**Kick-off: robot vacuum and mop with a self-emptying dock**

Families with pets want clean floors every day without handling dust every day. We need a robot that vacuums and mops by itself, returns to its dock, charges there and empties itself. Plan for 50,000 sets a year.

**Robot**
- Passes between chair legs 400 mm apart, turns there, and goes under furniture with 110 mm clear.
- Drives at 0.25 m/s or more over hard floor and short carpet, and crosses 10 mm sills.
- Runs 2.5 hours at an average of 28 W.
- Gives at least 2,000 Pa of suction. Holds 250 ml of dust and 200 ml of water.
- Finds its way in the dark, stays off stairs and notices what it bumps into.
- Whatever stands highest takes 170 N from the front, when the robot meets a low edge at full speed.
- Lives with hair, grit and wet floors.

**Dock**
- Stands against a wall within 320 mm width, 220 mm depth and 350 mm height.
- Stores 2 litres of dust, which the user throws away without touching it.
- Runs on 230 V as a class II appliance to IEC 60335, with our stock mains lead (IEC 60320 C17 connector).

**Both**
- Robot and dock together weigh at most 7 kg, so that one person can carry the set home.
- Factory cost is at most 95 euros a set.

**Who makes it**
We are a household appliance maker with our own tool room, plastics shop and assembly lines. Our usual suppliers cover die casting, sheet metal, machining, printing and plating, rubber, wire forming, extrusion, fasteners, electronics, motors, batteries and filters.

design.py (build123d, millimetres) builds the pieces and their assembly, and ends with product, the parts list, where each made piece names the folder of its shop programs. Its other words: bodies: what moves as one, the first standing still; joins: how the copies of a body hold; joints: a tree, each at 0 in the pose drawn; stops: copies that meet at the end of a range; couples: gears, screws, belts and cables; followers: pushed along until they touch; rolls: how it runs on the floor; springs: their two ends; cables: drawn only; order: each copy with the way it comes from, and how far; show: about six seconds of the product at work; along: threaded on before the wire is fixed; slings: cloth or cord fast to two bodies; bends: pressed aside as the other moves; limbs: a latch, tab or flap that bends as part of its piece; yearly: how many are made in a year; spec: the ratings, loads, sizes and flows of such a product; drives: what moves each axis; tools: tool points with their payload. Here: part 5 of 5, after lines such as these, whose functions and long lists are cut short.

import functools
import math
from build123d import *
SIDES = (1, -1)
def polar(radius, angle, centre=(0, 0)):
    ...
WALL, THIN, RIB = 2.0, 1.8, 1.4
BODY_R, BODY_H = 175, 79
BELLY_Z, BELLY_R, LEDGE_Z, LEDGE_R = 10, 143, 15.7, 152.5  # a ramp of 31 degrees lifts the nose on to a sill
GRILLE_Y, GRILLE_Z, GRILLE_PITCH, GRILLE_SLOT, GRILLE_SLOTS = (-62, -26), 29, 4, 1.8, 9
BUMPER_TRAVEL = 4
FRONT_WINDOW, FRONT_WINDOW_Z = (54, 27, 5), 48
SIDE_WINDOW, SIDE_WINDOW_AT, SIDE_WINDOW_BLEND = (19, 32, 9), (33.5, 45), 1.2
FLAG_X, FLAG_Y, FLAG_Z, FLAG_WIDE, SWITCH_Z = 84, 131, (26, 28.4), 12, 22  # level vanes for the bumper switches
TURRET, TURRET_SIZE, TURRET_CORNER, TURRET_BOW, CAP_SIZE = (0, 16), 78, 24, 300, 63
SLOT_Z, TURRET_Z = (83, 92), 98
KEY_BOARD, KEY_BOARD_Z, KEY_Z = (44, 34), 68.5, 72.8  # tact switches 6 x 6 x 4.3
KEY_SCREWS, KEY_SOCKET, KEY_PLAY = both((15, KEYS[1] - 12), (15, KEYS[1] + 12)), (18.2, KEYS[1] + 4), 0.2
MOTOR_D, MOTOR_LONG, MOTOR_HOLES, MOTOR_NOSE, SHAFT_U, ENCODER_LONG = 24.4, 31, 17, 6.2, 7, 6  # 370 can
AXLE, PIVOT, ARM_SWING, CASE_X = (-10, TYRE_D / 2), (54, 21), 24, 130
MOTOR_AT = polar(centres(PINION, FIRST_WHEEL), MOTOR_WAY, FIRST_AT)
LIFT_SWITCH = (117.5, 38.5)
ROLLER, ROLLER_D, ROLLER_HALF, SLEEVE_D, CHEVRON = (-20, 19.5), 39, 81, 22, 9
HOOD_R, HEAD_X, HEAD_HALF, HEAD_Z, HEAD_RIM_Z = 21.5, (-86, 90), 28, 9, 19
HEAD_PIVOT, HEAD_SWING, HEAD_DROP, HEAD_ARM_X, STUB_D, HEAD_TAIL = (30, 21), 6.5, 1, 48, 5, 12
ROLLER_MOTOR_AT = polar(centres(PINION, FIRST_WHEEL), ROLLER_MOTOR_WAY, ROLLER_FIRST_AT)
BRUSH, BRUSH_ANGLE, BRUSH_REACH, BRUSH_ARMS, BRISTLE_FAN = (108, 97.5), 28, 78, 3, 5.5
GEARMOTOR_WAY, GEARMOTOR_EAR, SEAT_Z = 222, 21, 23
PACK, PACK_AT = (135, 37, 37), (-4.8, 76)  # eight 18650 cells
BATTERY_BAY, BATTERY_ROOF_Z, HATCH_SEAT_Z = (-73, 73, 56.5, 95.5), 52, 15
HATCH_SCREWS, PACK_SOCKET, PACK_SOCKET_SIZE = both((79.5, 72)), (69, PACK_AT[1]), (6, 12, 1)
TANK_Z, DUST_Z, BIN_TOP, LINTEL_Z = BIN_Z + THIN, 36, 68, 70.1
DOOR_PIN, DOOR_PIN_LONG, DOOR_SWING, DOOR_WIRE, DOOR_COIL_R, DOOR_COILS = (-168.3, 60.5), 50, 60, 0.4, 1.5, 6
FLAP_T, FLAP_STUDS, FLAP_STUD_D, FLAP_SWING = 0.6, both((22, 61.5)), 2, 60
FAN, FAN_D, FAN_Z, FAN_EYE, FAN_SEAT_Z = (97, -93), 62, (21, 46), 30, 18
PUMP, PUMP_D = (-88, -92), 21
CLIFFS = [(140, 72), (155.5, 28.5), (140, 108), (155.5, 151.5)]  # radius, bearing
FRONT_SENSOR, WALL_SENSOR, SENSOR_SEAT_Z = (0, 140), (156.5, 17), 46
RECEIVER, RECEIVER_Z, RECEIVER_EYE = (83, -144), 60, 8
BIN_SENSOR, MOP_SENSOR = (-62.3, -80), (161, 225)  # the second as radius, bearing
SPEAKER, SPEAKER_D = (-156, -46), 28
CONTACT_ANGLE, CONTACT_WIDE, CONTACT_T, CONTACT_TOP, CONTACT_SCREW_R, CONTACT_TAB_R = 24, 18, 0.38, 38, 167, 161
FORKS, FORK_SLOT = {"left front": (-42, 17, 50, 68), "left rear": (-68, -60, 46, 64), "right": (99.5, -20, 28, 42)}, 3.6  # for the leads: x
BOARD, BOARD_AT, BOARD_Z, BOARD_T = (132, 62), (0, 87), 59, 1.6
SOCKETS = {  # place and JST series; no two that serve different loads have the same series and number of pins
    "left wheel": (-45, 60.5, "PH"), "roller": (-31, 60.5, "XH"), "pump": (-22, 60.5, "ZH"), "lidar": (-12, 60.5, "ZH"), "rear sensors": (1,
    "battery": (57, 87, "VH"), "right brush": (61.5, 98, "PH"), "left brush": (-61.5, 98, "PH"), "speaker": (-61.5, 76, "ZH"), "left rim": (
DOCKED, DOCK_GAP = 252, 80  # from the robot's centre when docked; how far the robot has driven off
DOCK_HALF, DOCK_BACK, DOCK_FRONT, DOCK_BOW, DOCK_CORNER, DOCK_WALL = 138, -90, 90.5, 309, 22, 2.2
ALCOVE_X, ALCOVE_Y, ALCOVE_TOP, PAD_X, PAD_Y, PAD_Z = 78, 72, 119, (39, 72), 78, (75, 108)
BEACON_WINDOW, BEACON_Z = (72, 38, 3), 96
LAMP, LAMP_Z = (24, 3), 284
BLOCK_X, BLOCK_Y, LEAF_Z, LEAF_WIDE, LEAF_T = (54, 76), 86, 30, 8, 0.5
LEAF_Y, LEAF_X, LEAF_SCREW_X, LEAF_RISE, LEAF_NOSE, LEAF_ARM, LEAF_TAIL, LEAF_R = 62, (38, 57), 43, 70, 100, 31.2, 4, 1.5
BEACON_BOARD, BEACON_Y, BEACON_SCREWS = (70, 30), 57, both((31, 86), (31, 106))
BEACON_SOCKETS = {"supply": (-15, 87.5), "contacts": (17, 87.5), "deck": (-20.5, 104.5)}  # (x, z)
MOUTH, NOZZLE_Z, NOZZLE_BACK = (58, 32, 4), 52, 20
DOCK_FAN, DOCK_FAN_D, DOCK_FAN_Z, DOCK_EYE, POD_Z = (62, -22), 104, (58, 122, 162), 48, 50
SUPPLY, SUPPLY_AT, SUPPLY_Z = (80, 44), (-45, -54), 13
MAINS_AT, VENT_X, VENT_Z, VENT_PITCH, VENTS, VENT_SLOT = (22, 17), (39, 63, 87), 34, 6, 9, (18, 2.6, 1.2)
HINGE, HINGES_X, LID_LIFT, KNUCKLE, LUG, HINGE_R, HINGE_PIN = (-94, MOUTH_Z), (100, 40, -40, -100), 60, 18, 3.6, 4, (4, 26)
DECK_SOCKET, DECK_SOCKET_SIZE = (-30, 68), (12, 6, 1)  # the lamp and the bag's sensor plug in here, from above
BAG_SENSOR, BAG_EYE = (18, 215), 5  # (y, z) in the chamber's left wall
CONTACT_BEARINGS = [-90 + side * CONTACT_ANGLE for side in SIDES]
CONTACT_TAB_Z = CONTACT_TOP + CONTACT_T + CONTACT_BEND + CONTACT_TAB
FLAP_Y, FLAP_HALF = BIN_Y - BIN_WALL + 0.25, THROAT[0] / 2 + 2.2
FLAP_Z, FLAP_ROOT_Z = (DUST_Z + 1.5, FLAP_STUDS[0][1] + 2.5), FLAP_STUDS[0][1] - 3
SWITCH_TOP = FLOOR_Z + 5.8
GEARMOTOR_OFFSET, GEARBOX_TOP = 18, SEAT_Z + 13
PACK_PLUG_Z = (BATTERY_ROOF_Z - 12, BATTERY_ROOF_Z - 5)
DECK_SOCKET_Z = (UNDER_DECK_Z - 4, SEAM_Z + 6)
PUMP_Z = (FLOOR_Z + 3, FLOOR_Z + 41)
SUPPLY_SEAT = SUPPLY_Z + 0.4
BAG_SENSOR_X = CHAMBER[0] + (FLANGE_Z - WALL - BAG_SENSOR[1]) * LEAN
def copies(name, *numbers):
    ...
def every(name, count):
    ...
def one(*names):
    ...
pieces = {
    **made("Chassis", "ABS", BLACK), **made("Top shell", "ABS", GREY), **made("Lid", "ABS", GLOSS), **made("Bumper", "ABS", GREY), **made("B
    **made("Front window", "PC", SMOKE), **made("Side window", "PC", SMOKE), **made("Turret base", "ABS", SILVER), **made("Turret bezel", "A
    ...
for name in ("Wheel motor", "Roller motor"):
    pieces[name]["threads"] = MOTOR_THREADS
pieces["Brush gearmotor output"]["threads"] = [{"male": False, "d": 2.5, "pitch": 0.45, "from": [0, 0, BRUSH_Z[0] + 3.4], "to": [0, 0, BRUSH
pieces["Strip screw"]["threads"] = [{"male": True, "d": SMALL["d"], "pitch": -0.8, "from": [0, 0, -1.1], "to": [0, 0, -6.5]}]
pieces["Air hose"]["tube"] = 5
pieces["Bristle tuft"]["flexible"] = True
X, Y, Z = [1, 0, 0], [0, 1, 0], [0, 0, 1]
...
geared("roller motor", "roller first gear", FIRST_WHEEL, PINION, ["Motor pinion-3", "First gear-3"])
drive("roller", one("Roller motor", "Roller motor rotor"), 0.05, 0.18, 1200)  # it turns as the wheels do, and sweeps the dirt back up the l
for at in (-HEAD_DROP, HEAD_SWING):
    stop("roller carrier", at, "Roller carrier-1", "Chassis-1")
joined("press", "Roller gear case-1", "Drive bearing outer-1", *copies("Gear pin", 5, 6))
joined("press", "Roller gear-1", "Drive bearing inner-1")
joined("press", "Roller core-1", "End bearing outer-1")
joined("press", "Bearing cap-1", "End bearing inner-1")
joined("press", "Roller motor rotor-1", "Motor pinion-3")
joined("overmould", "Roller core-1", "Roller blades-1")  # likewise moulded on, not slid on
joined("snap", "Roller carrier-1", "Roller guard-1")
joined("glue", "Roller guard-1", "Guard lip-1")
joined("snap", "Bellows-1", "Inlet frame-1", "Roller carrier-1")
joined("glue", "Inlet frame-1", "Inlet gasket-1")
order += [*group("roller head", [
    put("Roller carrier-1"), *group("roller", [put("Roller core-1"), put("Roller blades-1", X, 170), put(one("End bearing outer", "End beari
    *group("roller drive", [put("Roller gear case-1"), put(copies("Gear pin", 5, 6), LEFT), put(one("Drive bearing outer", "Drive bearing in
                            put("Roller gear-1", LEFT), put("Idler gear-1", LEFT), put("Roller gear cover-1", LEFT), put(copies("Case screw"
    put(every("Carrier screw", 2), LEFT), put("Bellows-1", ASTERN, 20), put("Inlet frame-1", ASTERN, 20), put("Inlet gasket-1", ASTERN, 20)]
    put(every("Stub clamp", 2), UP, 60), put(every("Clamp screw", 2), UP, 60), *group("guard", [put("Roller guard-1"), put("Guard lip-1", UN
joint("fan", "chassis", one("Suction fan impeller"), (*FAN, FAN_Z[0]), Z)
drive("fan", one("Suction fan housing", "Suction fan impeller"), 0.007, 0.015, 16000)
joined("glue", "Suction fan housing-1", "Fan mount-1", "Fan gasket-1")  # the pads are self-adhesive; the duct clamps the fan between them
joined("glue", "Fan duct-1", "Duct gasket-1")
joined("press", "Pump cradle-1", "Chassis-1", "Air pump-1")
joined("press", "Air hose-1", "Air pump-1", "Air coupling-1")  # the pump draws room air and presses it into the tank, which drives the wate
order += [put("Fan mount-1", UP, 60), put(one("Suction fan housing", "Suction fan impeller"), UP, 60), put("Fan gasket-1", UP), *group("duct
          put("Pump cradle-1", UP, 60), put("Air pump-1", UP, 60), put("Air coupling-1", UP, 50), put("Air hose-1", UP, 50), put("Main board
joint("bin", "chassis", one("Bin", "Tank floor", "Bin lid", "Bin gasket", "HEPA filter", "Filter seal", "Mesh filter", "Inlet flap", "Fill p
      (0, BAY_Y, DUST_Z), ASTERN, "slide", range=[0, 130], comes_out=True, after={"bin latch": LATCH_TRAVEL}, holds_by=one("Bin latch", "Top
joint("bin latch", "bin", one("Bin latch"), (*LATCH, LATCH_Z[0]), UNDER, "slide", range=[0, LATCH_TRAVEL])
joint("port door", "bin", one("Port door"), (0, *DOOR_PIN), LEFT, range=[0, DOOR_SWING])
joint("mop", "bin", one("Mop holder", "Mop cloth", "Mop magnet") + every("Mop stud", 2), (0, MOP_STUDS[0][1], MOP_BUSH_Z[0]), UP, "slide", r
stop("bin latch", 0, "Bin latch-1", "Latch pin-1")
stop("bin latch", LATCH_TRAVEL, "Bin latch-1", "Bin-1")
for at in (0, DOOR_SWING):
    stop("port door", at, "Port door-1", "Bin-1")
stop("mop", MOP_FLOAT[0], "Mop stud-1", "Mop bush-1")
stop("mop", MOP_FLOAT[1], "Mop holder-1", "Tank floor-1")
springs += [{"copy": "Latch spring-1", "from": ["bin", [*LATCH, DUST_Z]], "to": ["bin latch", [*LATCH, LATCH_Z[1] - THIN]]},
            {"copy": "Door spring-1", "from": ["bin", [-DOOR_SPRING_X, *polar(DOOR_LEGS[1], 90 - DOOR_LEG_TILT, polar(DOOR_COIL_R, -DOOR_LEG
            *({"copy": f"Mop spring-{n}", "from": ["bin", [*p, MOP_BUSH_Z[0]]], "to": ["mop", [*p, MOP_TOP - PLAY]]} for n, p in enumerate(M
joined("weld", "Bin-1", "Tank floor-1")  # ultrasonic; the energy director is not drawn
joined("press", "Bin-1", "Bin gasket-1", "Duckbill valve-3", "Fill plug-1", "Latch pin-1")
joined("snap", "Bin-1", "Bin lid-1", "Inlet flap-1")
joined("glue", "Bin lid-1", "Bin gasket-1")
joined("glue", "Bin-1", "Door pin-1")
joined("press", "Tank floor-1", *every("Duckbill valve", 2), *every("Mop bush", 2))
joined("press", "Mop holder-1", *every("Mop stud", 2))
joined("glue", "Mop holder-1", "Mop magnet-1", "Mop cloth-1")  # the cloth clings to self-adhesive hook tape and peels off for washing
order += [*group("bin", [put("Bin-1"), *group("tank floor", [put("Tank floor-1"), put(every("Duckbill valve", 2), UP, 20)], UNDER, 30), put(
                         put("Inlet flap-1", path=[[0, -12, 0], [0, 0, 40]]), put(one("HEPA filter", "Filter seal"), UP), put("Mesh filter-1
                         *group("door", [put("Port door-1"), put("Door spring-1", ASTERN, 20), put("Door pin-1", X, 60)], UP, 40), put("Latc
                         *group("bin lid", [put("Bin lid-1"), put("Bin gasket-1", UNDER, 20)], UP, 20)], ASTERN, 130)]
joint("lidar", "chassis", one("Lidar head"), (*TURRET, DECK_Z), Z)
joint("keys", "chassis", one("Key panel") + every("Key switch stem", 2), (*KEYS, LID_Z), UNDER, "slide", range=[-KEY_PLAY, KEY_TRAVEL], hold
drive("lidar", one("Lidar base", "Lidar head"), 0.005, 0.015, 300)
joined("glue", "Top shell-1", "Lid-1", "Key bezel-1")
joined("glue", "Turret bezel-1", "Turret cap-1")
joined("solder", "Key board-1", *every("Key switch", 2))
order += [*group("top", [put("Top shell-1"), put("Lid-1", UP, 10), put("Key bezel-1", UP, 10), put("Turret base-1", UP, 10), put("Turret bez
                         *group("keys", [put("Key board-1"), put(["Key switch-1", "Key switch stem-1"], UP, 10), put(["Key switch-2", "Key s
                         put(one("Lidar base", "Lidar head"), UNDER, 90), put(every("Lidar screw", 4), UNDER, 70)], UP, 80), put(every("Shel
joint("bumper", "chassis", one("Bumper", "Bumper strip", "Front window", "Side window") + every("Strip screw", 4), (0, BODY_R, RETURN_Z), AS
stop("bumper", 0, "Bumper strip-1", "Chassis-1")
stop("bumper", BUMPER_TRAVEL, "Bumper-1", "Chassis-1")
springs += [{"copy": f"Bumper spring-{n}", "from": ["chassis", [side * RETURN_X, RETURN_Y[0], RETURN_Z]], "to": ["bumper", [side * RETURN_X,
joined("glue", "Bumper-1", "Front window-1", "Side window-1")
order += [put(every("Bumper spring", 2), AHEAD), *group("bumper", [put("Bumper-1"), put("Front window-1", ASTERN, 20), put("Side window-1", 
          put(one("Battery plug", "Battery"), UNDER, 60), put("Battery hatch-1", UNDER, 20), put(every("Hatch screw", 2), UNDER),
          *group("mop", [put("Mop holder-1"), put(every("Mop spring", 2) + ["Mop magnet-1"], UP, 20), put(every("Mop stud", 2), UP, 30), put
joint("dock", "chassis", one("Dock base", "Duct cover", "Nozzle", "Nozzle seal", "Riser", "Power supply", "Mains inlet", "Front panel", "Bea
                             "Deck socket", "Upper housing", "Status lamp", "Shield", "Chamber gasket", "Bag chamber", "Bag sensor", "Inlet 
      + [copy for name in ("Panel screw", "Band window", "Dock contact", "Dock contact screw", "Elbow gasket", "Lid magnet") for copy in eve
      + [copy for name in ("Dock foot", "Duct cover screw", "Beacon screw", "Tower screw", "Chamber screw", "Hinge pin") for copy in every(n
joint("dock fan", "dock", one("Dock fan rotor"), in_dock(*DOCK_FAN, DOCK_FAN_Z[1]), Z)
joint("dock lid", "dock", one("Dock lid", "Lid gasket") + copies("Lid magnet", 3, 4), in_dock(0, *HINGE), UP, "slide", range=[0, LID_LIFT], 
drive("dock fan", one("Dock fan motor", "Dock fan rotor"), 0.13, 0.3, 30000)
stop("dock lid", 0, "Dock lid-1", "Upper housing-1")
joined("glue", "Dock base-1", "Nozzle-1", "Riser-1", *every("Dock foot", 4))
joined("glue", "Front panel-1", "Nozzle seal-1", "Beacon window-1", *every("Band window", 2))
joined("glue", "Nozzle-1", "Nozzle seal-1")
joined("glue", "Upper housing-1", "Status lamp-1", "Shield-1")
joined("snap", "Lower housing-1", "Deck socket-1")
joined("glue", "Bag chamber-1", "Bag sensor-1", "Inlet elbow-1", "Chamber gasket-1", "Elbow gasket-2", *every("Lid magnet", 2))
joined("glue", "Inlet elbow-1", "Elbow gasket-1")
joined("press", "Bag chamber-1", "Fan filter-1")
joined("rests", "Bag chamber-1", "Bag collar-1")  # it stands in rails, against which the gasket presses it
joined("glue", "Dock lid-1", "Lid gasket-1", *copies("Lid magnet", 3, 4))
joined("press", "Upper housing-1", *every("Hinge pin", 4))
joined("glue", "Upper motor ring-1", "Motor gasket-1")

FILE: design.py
joined("press", "Dock fan motor-1", "Upper motor ring-1", "Lower motor ring-1")
order += group("dock", [
    put("Dock base-1"), put(every("Dock foot", 4) + ["Duct cover-1"], UNDER, 20), put(every("Duct cover screw", 4), UNDER), put(one("Nozzle", "Riser", "Power supply", "Mains inlet"), UP, 60), put(every("Supply screw", 6), UP),
    *group("panel", [put("Front panel-1"), *(put(f"Band window-{n}", [side, 1, 0]) for n, side in enumerate(SIDES, 1)), put(one("Beacon window", "Nozzle seal"), AHEAD),
                     *(put(f"Dock contact-{n}", path=[[-1.6 * side, 0, 0], [0, -70, 0]]) for n, side in enumerate(SIDES, 1)), put("Beacon board-1", ASTERN, 60), put(every("Dock contact screw", 2) + every("Beacon screw", 4), ASTERN)], AHEAD, 60),
    put(every("Panel screw", 2), ASTERN, 20),
    *group("lower housing", [put("Lower housing-1"), put("Deck socket-1", UNDER, 20), *group("dock motor", [put(one("Dock fan motor", "Dock fan rotor")), put("Upper motor ring-1", UP), put("Motor gasket-1", UP), put("Lower motor ring-1", UNDER)], UNDER, 180), put("Motor pod-1", UNDER, 180), put(every("Pod screw", 3), UNDER, 170)], UP, 250),
    put(every("Tower screw", 4), UP, 100), put("Upper housing-1", UP, 90), put("Status lamp-1", AHEAD, 20), put("Shield-1", AHEAD),
    *group("chamber", [put("Bag chamber-1"), put(one("Inlet elbow", "Bag sensor"), LEFT, 60), put(one("Chamber gasket", "Elbow gasket"), UNDER, 20), put("Elbow gasket-2", X, 20), put(every("Lid magnet", 2), UP, 10)], UP, 140), put(every("Chamber screw", 4), UP, 150), put("Fan filter-1", UP, 140), put(one("Dust bag", "Bag collar"), UP, 140),
    put(copies("Hinge pin", 1, 2), X, 28), put(copies("Hinge pin", 3, 4), LEFT, 28), *group("dock lid", [put("Dock lid-1"), put(["Lid gasket-1", *copies("Lid magnet", 3, 4)], UNDER, 20)], UP, 30)], ASTERN, 60)

# Rails
#   230 V, 3.2 A: C18 inlet to the dock's supply (fuse, relay), and from its relay to the dock fan. Class II, no earth.
#   19 V, 1.5 A: supply to the beacon board, its switch and the two contacts. In the robot it feeds the logic and a charger chip,
#     which needs no controller: 0.1 A into a flat pack, then 1 A up to 16.8 V, while the pack's thermistor allows.
#   14.4 V, 2.5 A running, 5.5 A at most: pack, through a 10 A header and a 6.3 A fuse, to the power switch. The start key closes it, the controller
#     holds it, and lets go at a long press or a low pack; that cuts all drives, and leaves 40 uA. Fan, roller and side brushes each have a resettable fuse.
#   5 V, 1.3 A: step-down converter fed from the switched pack or the dock, for lidar, pump and amplifier. 3.3 V, 0.5 A: regulator behind it, for logic, mapping module and sensors.
# Loads, each on the keyed socket of its name
#   wheels: a DRV8870 bridge each, limited to 1 A; the same socket takes the encoder and the lift switch.
#   roller, side brushes, pump: a low-side MOSFET with its diode each, the first three with a shunt. Fan and lidar: their own drivers, set by PWM; the scans go to the mapping module.
#   left and right rim: two cliff sensors and a bumper switch each, and the front or the wall sensor. Rear sensors: docking receivers, bin and mop. Keys, speaker: controller and amplifier.
#   dock: the lamp and the bag's sensor reach the beacon board through the socket in the deck.
# The leads of the keys, the lidar, the deck socket and the dock fan have a loop, so that they are plugged in with the cover lifted.
# Of a lead with several cores two are drawn, and the plugs on the sockets are left out
SERIES, SIDE_ENTRY = {"XH": (2.5, 7), "PH": (2, 6), "ZH": (1.5, 4.5)}, (2.5, 4)  # pitch and height
DOWNWARD, RIGHT = UNDER, X


def plug(name, *pins):
    """Where cores leave a socket of the main board; pins are counted along it from its middle."""
    x, y, series = SOCKETS[name]
    (pitch, high), row = SERIES[series], Vector(Y if abs(x) > BOARD[0] / 2 - 6 else X)
    return [Vector(x, y, BOARD_Z + BOARD_T + high) + row * pin * pitch for pin in pins], UP


def fork(name, level):
    """A place in a fork; the leads lie one above the other."""
    x, y, floor, _ = FORKS[name]
    return x, y, floor + 1.6 + 2.8 * level


def beacon_plug(name, *pins):
    x, z = BEACON_SOCKETS[name]
    way = math.copysign(1, z - BEACON_Z)
    return [Vector(x + pin * SERIES["PH"][0], BEACON_Y + BOARD_T + SIDE_ENTRY[0], z + way * SIDE_ENTRY[1]) for pin in pins], [0, 0, way]


def terminals(x, y, z, pitch):
    return [Vector(x, y, z) + Vector(pitch) * side / 2 for side in SIDES]


def lead(d, colours, start, end, *way, on="chassis", to=None):
    """Cores side by side, from their pins (points, direction) smoothly through the points of the way to the end (point, direction)."""
    pins = start[0]
    points = [(pins[0] + pins[-1]) / 2, *map(Vector, way), Vector(end[0])]
    headings = [*(((b - a).normalized() + (c - b).normalized()).normalized() for a, b, c in zip(points, points[1:], points[2:])), Vector(end[1])]
    cores = []
    for pin, colour in zip(pins, colours.split()):
        aside, through = pin - points[0], [(on, pin, start[1])]
        for point, heading in zip(points[1:], headings):
            last = point is points[-1]
            if len(pins) > 1:
                aside = (aside - heading * aside.dot(heading)).normalized() * (d / 2 + (0.7 if last else 0.05))
            through.append((to if last and to else on, point + aside, heading))
        cores.append({"d": d, "finish": f"{colour} rubber", "through": [[body, in_dock(*p) if on == "dock" else list(p), list(heading)] for body, p, heading in through]})
    return cores


def left_way(level):
    """Through the two left forks, over the roller head."""
    z = fork("left front", level)[2]
    return (-41, 30, z), fork("left front", level), (-46, -16, z + 1), (-63, -42, z), fork("left rear", level)


def right_way(level):
    """Between the roller head and the right wheel."""
    z = fork("right", level)[2]
    return (64, 34 + 3 * level, 50), (80, 14, z + 14), (98, -2, z + 2), fork("right", level)


MOTOR_TAIL = CASE_X - MOTOR_LONG - ENCODER_LONG
WHEEL_LOOP = [(54, 52, 70), (66, 45, 56), (72, 35, 38)]  # slack in a wheel motor's leads for the drop of its arm
BRUSH_MOTOR = polar(GEARMOTOR_OFFSET, GEARMOTOR_WAY, BRUSH)
CLIFF_TOPS = [((*polar(r, a), SEAT_Z + 5), DOWNWARD) for r, a in CLIFFS]
TABS = [((*polar(CONTACT_TAB_R, a), CONTACT_TAB_Z), DOWNWARD) for a in CONTACT_BEARINGS]
SUPPLY_SIDE, SUPPLY_FRONT, TERMINAL_Z = SUPPLY_AT[0] + 31, SUPPLY_AT[1] + 20, SUPPLY_SEAT + 12
LEAF_TABS = [((side * (LEAF_X[0] + 1), LEAF_Y, LEAF_Z + LEAF_WIDE / 2), DOWNWARD) for side in SIDES]
cables = [
    *lead(1.8, "red black", (terminals(BOARD[0] / 2 - 2, SOCKETS["battery"][1], BOARD_Z + BOARD_T + 4, (0, -7.9)), RIGHT), ((*PACK_SOCKET, BATTERY_ROOF_Z + WALL + 1), DOWNWARD), (79, 85, 66), (77, 75, 67)),  # battery
    *lead(1.8, "red black", (terminals(*PACK_SOCKET, PACK_PLUG_Z[0], (0, 5)), DOWNWARD), ((PACK_AT[0] + PACK[0] / 2, PACK_AT[1], PACK_PLUG_Z[0] - 10), LEFT)),  # pack
    *lead(1, "white black", plug("keys", -1.5, 1.5), ((KEY_SOCKET[0] + 3, KEY_SOCKET[1], KEY_BOARD_Z + 1.5), LEFT), (50, 129, 68), (34, 136, 63), (26, 109, 71)),  # keys
    *lead(1, "red black", plug("lidar", -2, -1), ((*polar(35, 120, TURRET), 66), [*polar(1, -60), 0]), (-14, 55, 68), (-10, 51, 54), (-14, 30, 46), (-23, 44, 50), (-22, 52, 62)),  # lidar
    *lead(1.3, "red black", plug("right wheel", 3, 2), ((MOTOR_TAIL, *MOTOR_AT), RIGHT), *WHEEL_LOOP, to="right arm"),  # right wheel
    *lead(1.3, "red black", plug("left wheel", -3, -2), ((-MOTOR_TAIL, *MOTOR_AT), LEFT), *((-x, y, z) for x, y, z in WHEEL_LOOP), to="left arm"),  # left wheel
    *lead(0.9, "yellow black", plug("right wheel", -3, 1), ((LIFT_SWITCH[0], LIFT_SWITCH[1] - 4.4, SWITCH_TOP - 1), AHEAD), (48, 50, 69), (73, 27, 51), (96, 23, 22)),  # right lift switch
    *lead(0.9, "yellow black", plug("left wheel", 3, -1), ((-LIFT_SWITCH[0], LIFT_SWITCH[1] - 4.4, SWITCH_TOP - 1), AHEAD), (-48, 50, 69), (-73, 27, 52), (-96, 23, 22)),  # left lift switch
    *lead(1.4, "red black", plug("roller", -0.5, 0.5), ((HEAD_X[0] + MOTOR_LONG, *ROLLER_MOTOR_AT), LEFT), (-38, 56, 71), (-52, 36, 69), (-51, 10, 66), (-49, -6, 59), to="roller carrier"),  # roller motor
    *lead(1, "red black", plug("pump", -0.5, 0.5), ((PUMP[0] + 7, PUMP[1], PUMP_Z[1]), DOWNWARD), (-26, 55, 69), (-41, 52, 62), *left_way(4), (-76, -84, 62)),  # pump
    *lead(1, "red black", plug("speaker", -1, 1), ((SPEAKER[0] + 2.5, SPEAKER[1] - 11, LEDGE_Z + WALL + SPEAKER_D / 2), LEFT), (-55, 68, 71), (-44, 46, 70), *left_way(5), (-72, -70, 60), (-90, -70, 52), (-130, -64, 36)),  # speaker
    *lead(1.3, "black", plug("charge", -1), TABS[1], (23, 55, 70), (19, 51, 56), (-14, 44, 49), *left_way(0), (-70, -100, 46), (-82, -128, 50), (-70, -143, 54)),  # left contact
    *lead(1, "blue black", plug("rear sensors", -0.5, -1.5), ((-RECEIVER[0], RECEIVER[1] - 3.6, RECEIVER_Z + 4), DOWNWARD), (-3, 55, 67), (-6, 52, 58), (-26, 42, 56), *left_way(3), (-70, -100, 56), (-82, -136, 68)),  # left receiver
    *lead(1, "green black", plug("rear sensors", 1.5, -1.5), ((*BIN_SENSOR, SEAT_Z + 8), DOWNWARD), (1, 55, 67), (-2, 52, 56), (-24, 40, 53), *left_way(1), (-66, -76, 44)),  # bin sensor
    *lead(1, "green black", plug("rear sensors", 2.5, -1.5), ((*polar(*MOP_SENSOR), SEAT_Z + 4), DOWNWARD), (4, 55, 67), (2, 52, 57), (-22, 38, 55), *left_way(2), (-72, -100, 50), (-104, -113, 42)),  # mop sensor
    *lead(1.1, "red black", plug("fan", 1.5, 0.5), ((FAN[0], FAN[1] + FAN_D / 2, FAN_Z[0] + 6), ASTERN), (18, 55, 69), (24, 51, 57), *right_way(0)),  # fan
    *lead(1.3, "red", plug("charge", 1), TABS[0], (34, 56, 71), (44, 48, 64), *right_way(1), (104, -56, 44), (127, -70, 52), (127, -110, 52), (100, -126, 56), (72, -142, 54)),  # right contact
    *lead(1, "blue black", plug("rear sensors", 0.5, -1.5), ((RECEIVER[0], RECEIVER[1] - 3.6, RECEIVER_Z + 4), DOWNWARD), (7, 55, 67), (14, 51, 55), *right_way(2), (104, -56, 48), (128, -70, 56), (127, -110, 57), (90, -138, 68)),  # right receiver
    *lead(1.1, "red black", plug("right brush", 0.5, -0.5), ((BRUSH_MOTOR[0] + 7, BRUSH_MOTOR[1], GEARBOX_TOP + 22), DOWNWARD), (72, 97, 70), (96, 87, 66)),  # right brush
    *lead(1.1, "red black", plug("left brush", -0.5, 0.5), ((-BRUSH_MOTOR[0] - 7, BRUSH_MOTOR[1], GEARBOX_TOP + 22), DOWNWARD), (-72, 97, 70), (-96, 87, 66)),  # left brush
    *lead(1, "blue black", plug("right rim", 0, 3), CLIFF_TOPS[0], (42, 125, 67), (43, 133, 42)),  # right front cliff sensor
    *lead(1, "blue black", plug("right rim", -1, 3), CLIFF_TOPS[1], (58, 117, 69), (96, 106, 64), (134, 76, 42)),  # right side cliff sensor
    *lead(1, "blue black", plug("left rim", 0, -3), CLIFF_TOPS[2], (-42, 125, 67), (-43, 133, 42)),  # left front cliff sensor
    *lead(1, "blue black", plug("left rim", 1, -3), CLIFF_TOPS[3], (-58, 117, 69), (-96, 106, 64), (-134, 76, 42)),  # left side cliff sensor
    *lead(1, "yellow black", plug("right rim", 1, 3), ((FLAG_X, FLAG_Y - 6.2, SWITCH_Z + 10), DOWNWARD), (58, 119, 67), (80, 122, 54)),  # right bumper switch
    *lead(1, "yellow black", plug("left rim", -1, -3), ((-FLAG_X, FLAG_Y - 6.2, SWITCH_Z + 10), DOWNWARD), (-58, 119, 67), (-80, 122, 54)),  # left bumper switch
    *lead(1, "blue black", plug("left rim", 2, -3), ((-14, FRONT_SENSOR[1] + 13, FRONT_WINDOW_Z + 4), AHEAD), (-38, 122, 69), (-17, 142, 55)),  # front sensor
    *lead(1, "blue black", plug("right rim", -2, 3), ((WALL_SENSOR[0] + 1, SIDE_WINDOW_AT[0] - 1, SIDE_WINDOW_AT[1] + 12), DOWNWARD), (56, 106, 71), (69, 64, 69), *right_way(3), (104, -54, 52), (140, -62, 62), (158, -30, 64), (157, 20, 66)),  # wall sensor
    *lead(2.2, "brown blue", (terminals(MAINS_AT[0], DOCK_BACK + 20, MAINS_AT[1] + 4, (14, 0)), AHEAD), ((SUPPLY_SIDE, SUPPLY_AT[1] + 2, TERMINAL_Z), LEFT), (16, -59, 22), on="dock"),  # mains
    *lead(2.2, "brown blue", (terminals(SUPPLY_SIDE, SUPPLY_AT[1] + 14, TERMINAL_Z, (0, 0, 7.5)), RIGHT), ((DOCK_FAN[0] - 30, DOCK_FAN[1], DOCK_FAN_Z[0] + 11.5), UP), (16, -47, 22), (95, -18, 27), (31, 9, 29), (22, 2, 44), (30, -22, 50), on="dock"),  # dock fan
    *lead(1.5, "red black", beacon_plug("supply", 1, 0), ((SUPPLY_AT[0], SUPPLY_FRONT, TERMINAL_Z), ASTERN), (-22, 56, 76), (-42, 24, 60), (-45, -20, 30), on="dock"),  # 19 V and relay
    *lead(1.4, "red", beacon_plug("contacts", 0.5), LEAF_TABS[0], (26, 62, 76), (38, 62, 62), on="dock"),  # right dock contact
    *lead(1.4, "black", beacon_plug("contacts", -0.5), LEAF_TABS[1], (8, 63, 75), (-26, 63, 74), (-38, 62, 62), on="dock"),  # left dock contact
    *lead(1.2, "white black", beacon_plug("deck", -1.5, 1.5), ((*DECK_SOCKET, DECK_SOCKET_Z[0]), UP), (-14, 58, 130), (-42, 58, 142), on="dock"),  # deck socket
    *lead(1.2, "white black", (terminals(DECK_SOCKET[0] + 3, DECK_SOCKET[1], DECK_SOCKET_Z[1], (2, 0)), UP), ((0, DOCK_FRONT - 8, LAMP_Z), AHEAD), (-6, 68, 215), (-24, 68, 250), (-3, 71, 280), on="dock"),  # lamp
    *lead(1, "green black", (terminals(DECK_SOCKET[0] - 3, DECK_SOCKET[1], DECK_SOCKET_Z[1], (2, 0)), UP), ((BAG_SENSOR_X - 5, *BAG_SENSOR), RIGHT), (-50, 66, 200), (-90, 58, 190), (-101, 28, 212), on="dock"),  # bag sensor
]


def cleaning(distance, turns):
    return {"roll": distance, "dock": distance, "right brush": 360 * turns, "left brush": 360 * turns, "roller": -720 * turns, "lidar": 540 * turns, "fan": 1080 * turns}

product = {
    "name": "Robot vacuum and mop with self-emptying dock",
    "yearly": 50000,
    "pieces": pieces, "bodies": bodies, "joins": joins, "joints": joints, "stops": stops, "couples": couples, "drives": drives, "springs": springs, "followers": followers, "cables": cables, "order": order,
    "rolls": {"along": AHEAD, "wheels": [["right wheel", "Tyre-1"], ["left wheel", "Tyre-2"], ["caster wheel", "Caster wheel-1"]]},  # it also steers, by turning the wheels unequally
    "slings": [["Bellows-1", "chassis", "roller carrier"]],
    "limbs": [{"name": "inlet flap", "of": "Inlet flap-1", "box": [[-FLAP_HALF - 1, FLAP_Y - 2, DUST_Z], [FLAP_HALF + 1, FLAP_Y + 0.5, FLAP_ROOT_Z]], "at": [0, FLAP_Y - FLAP_T / 2, FLAP_ROOT_Z], "axis": LEFT, "range": [0, FLAP_SWING]}],
    "bends": [*([f"Dock contact-{n}", other] for n in (1, 2) for other in (f"Charging contact-{n}", "Chassis-1")), *(["Nozzle seal-1", other] for other in one("Bin", "Bin lid", "Bin gasket", "Top shell"))],
    "tools": [{"on": "Bin-1", "at": [0, -110, DUST_Z], "payload_kg": 0.35}],
    "show": [{"move": cleaning(220, 2), "seconds": 2, "steady": True}, {"move": {"bumper": BUMPER_TRAVEL, "roller carrier": HEAD_SWING}, "seconds": 0.3}, {"move": {"bumper": 0, "roller carrier": 0}, "seconds": 0.3},
             {"move": cleaning(-DOCK_GAP, 4), "seconds": 2, "steady": True}, {"move": {"port door": DOOR_SWING, "dock fan": 1440}, "seconds": 0.7}, {"move": {"port door": 0, "dock lid": LID_LIFT}, "seconds": 1}],
    "spec": {"grams": 5900, "volts": 14.4, "watts": 28, "run_hours": 2.5,
             "flows": [{"of": "air", "in": [0, ROLLER[0] - 12, HEAD_Z + 1], "out": [BODY_R - 8, sum(GRILLE_Y) / 2, GRILLE_Z + 2 * GRILLE_PITCH], "open": {"inlet flap": FLAP_SWING}},
                       {"of": "air", "in": in_dock(0, ALCOVE_Y - 2, NOZZLE_Z), "out": in_dock(VENT_X[1], DOCK_BACK + 1, VENT_Z)}],
             "loads": [{"on": "Turret bezel-1", "newtons": 170, "way": ASTERN, "at": [0, TURRET[1] + TURRET_SIZE / 2, TURRET_Z - 4]}]},  # the turret meets a low edge at full speed
}
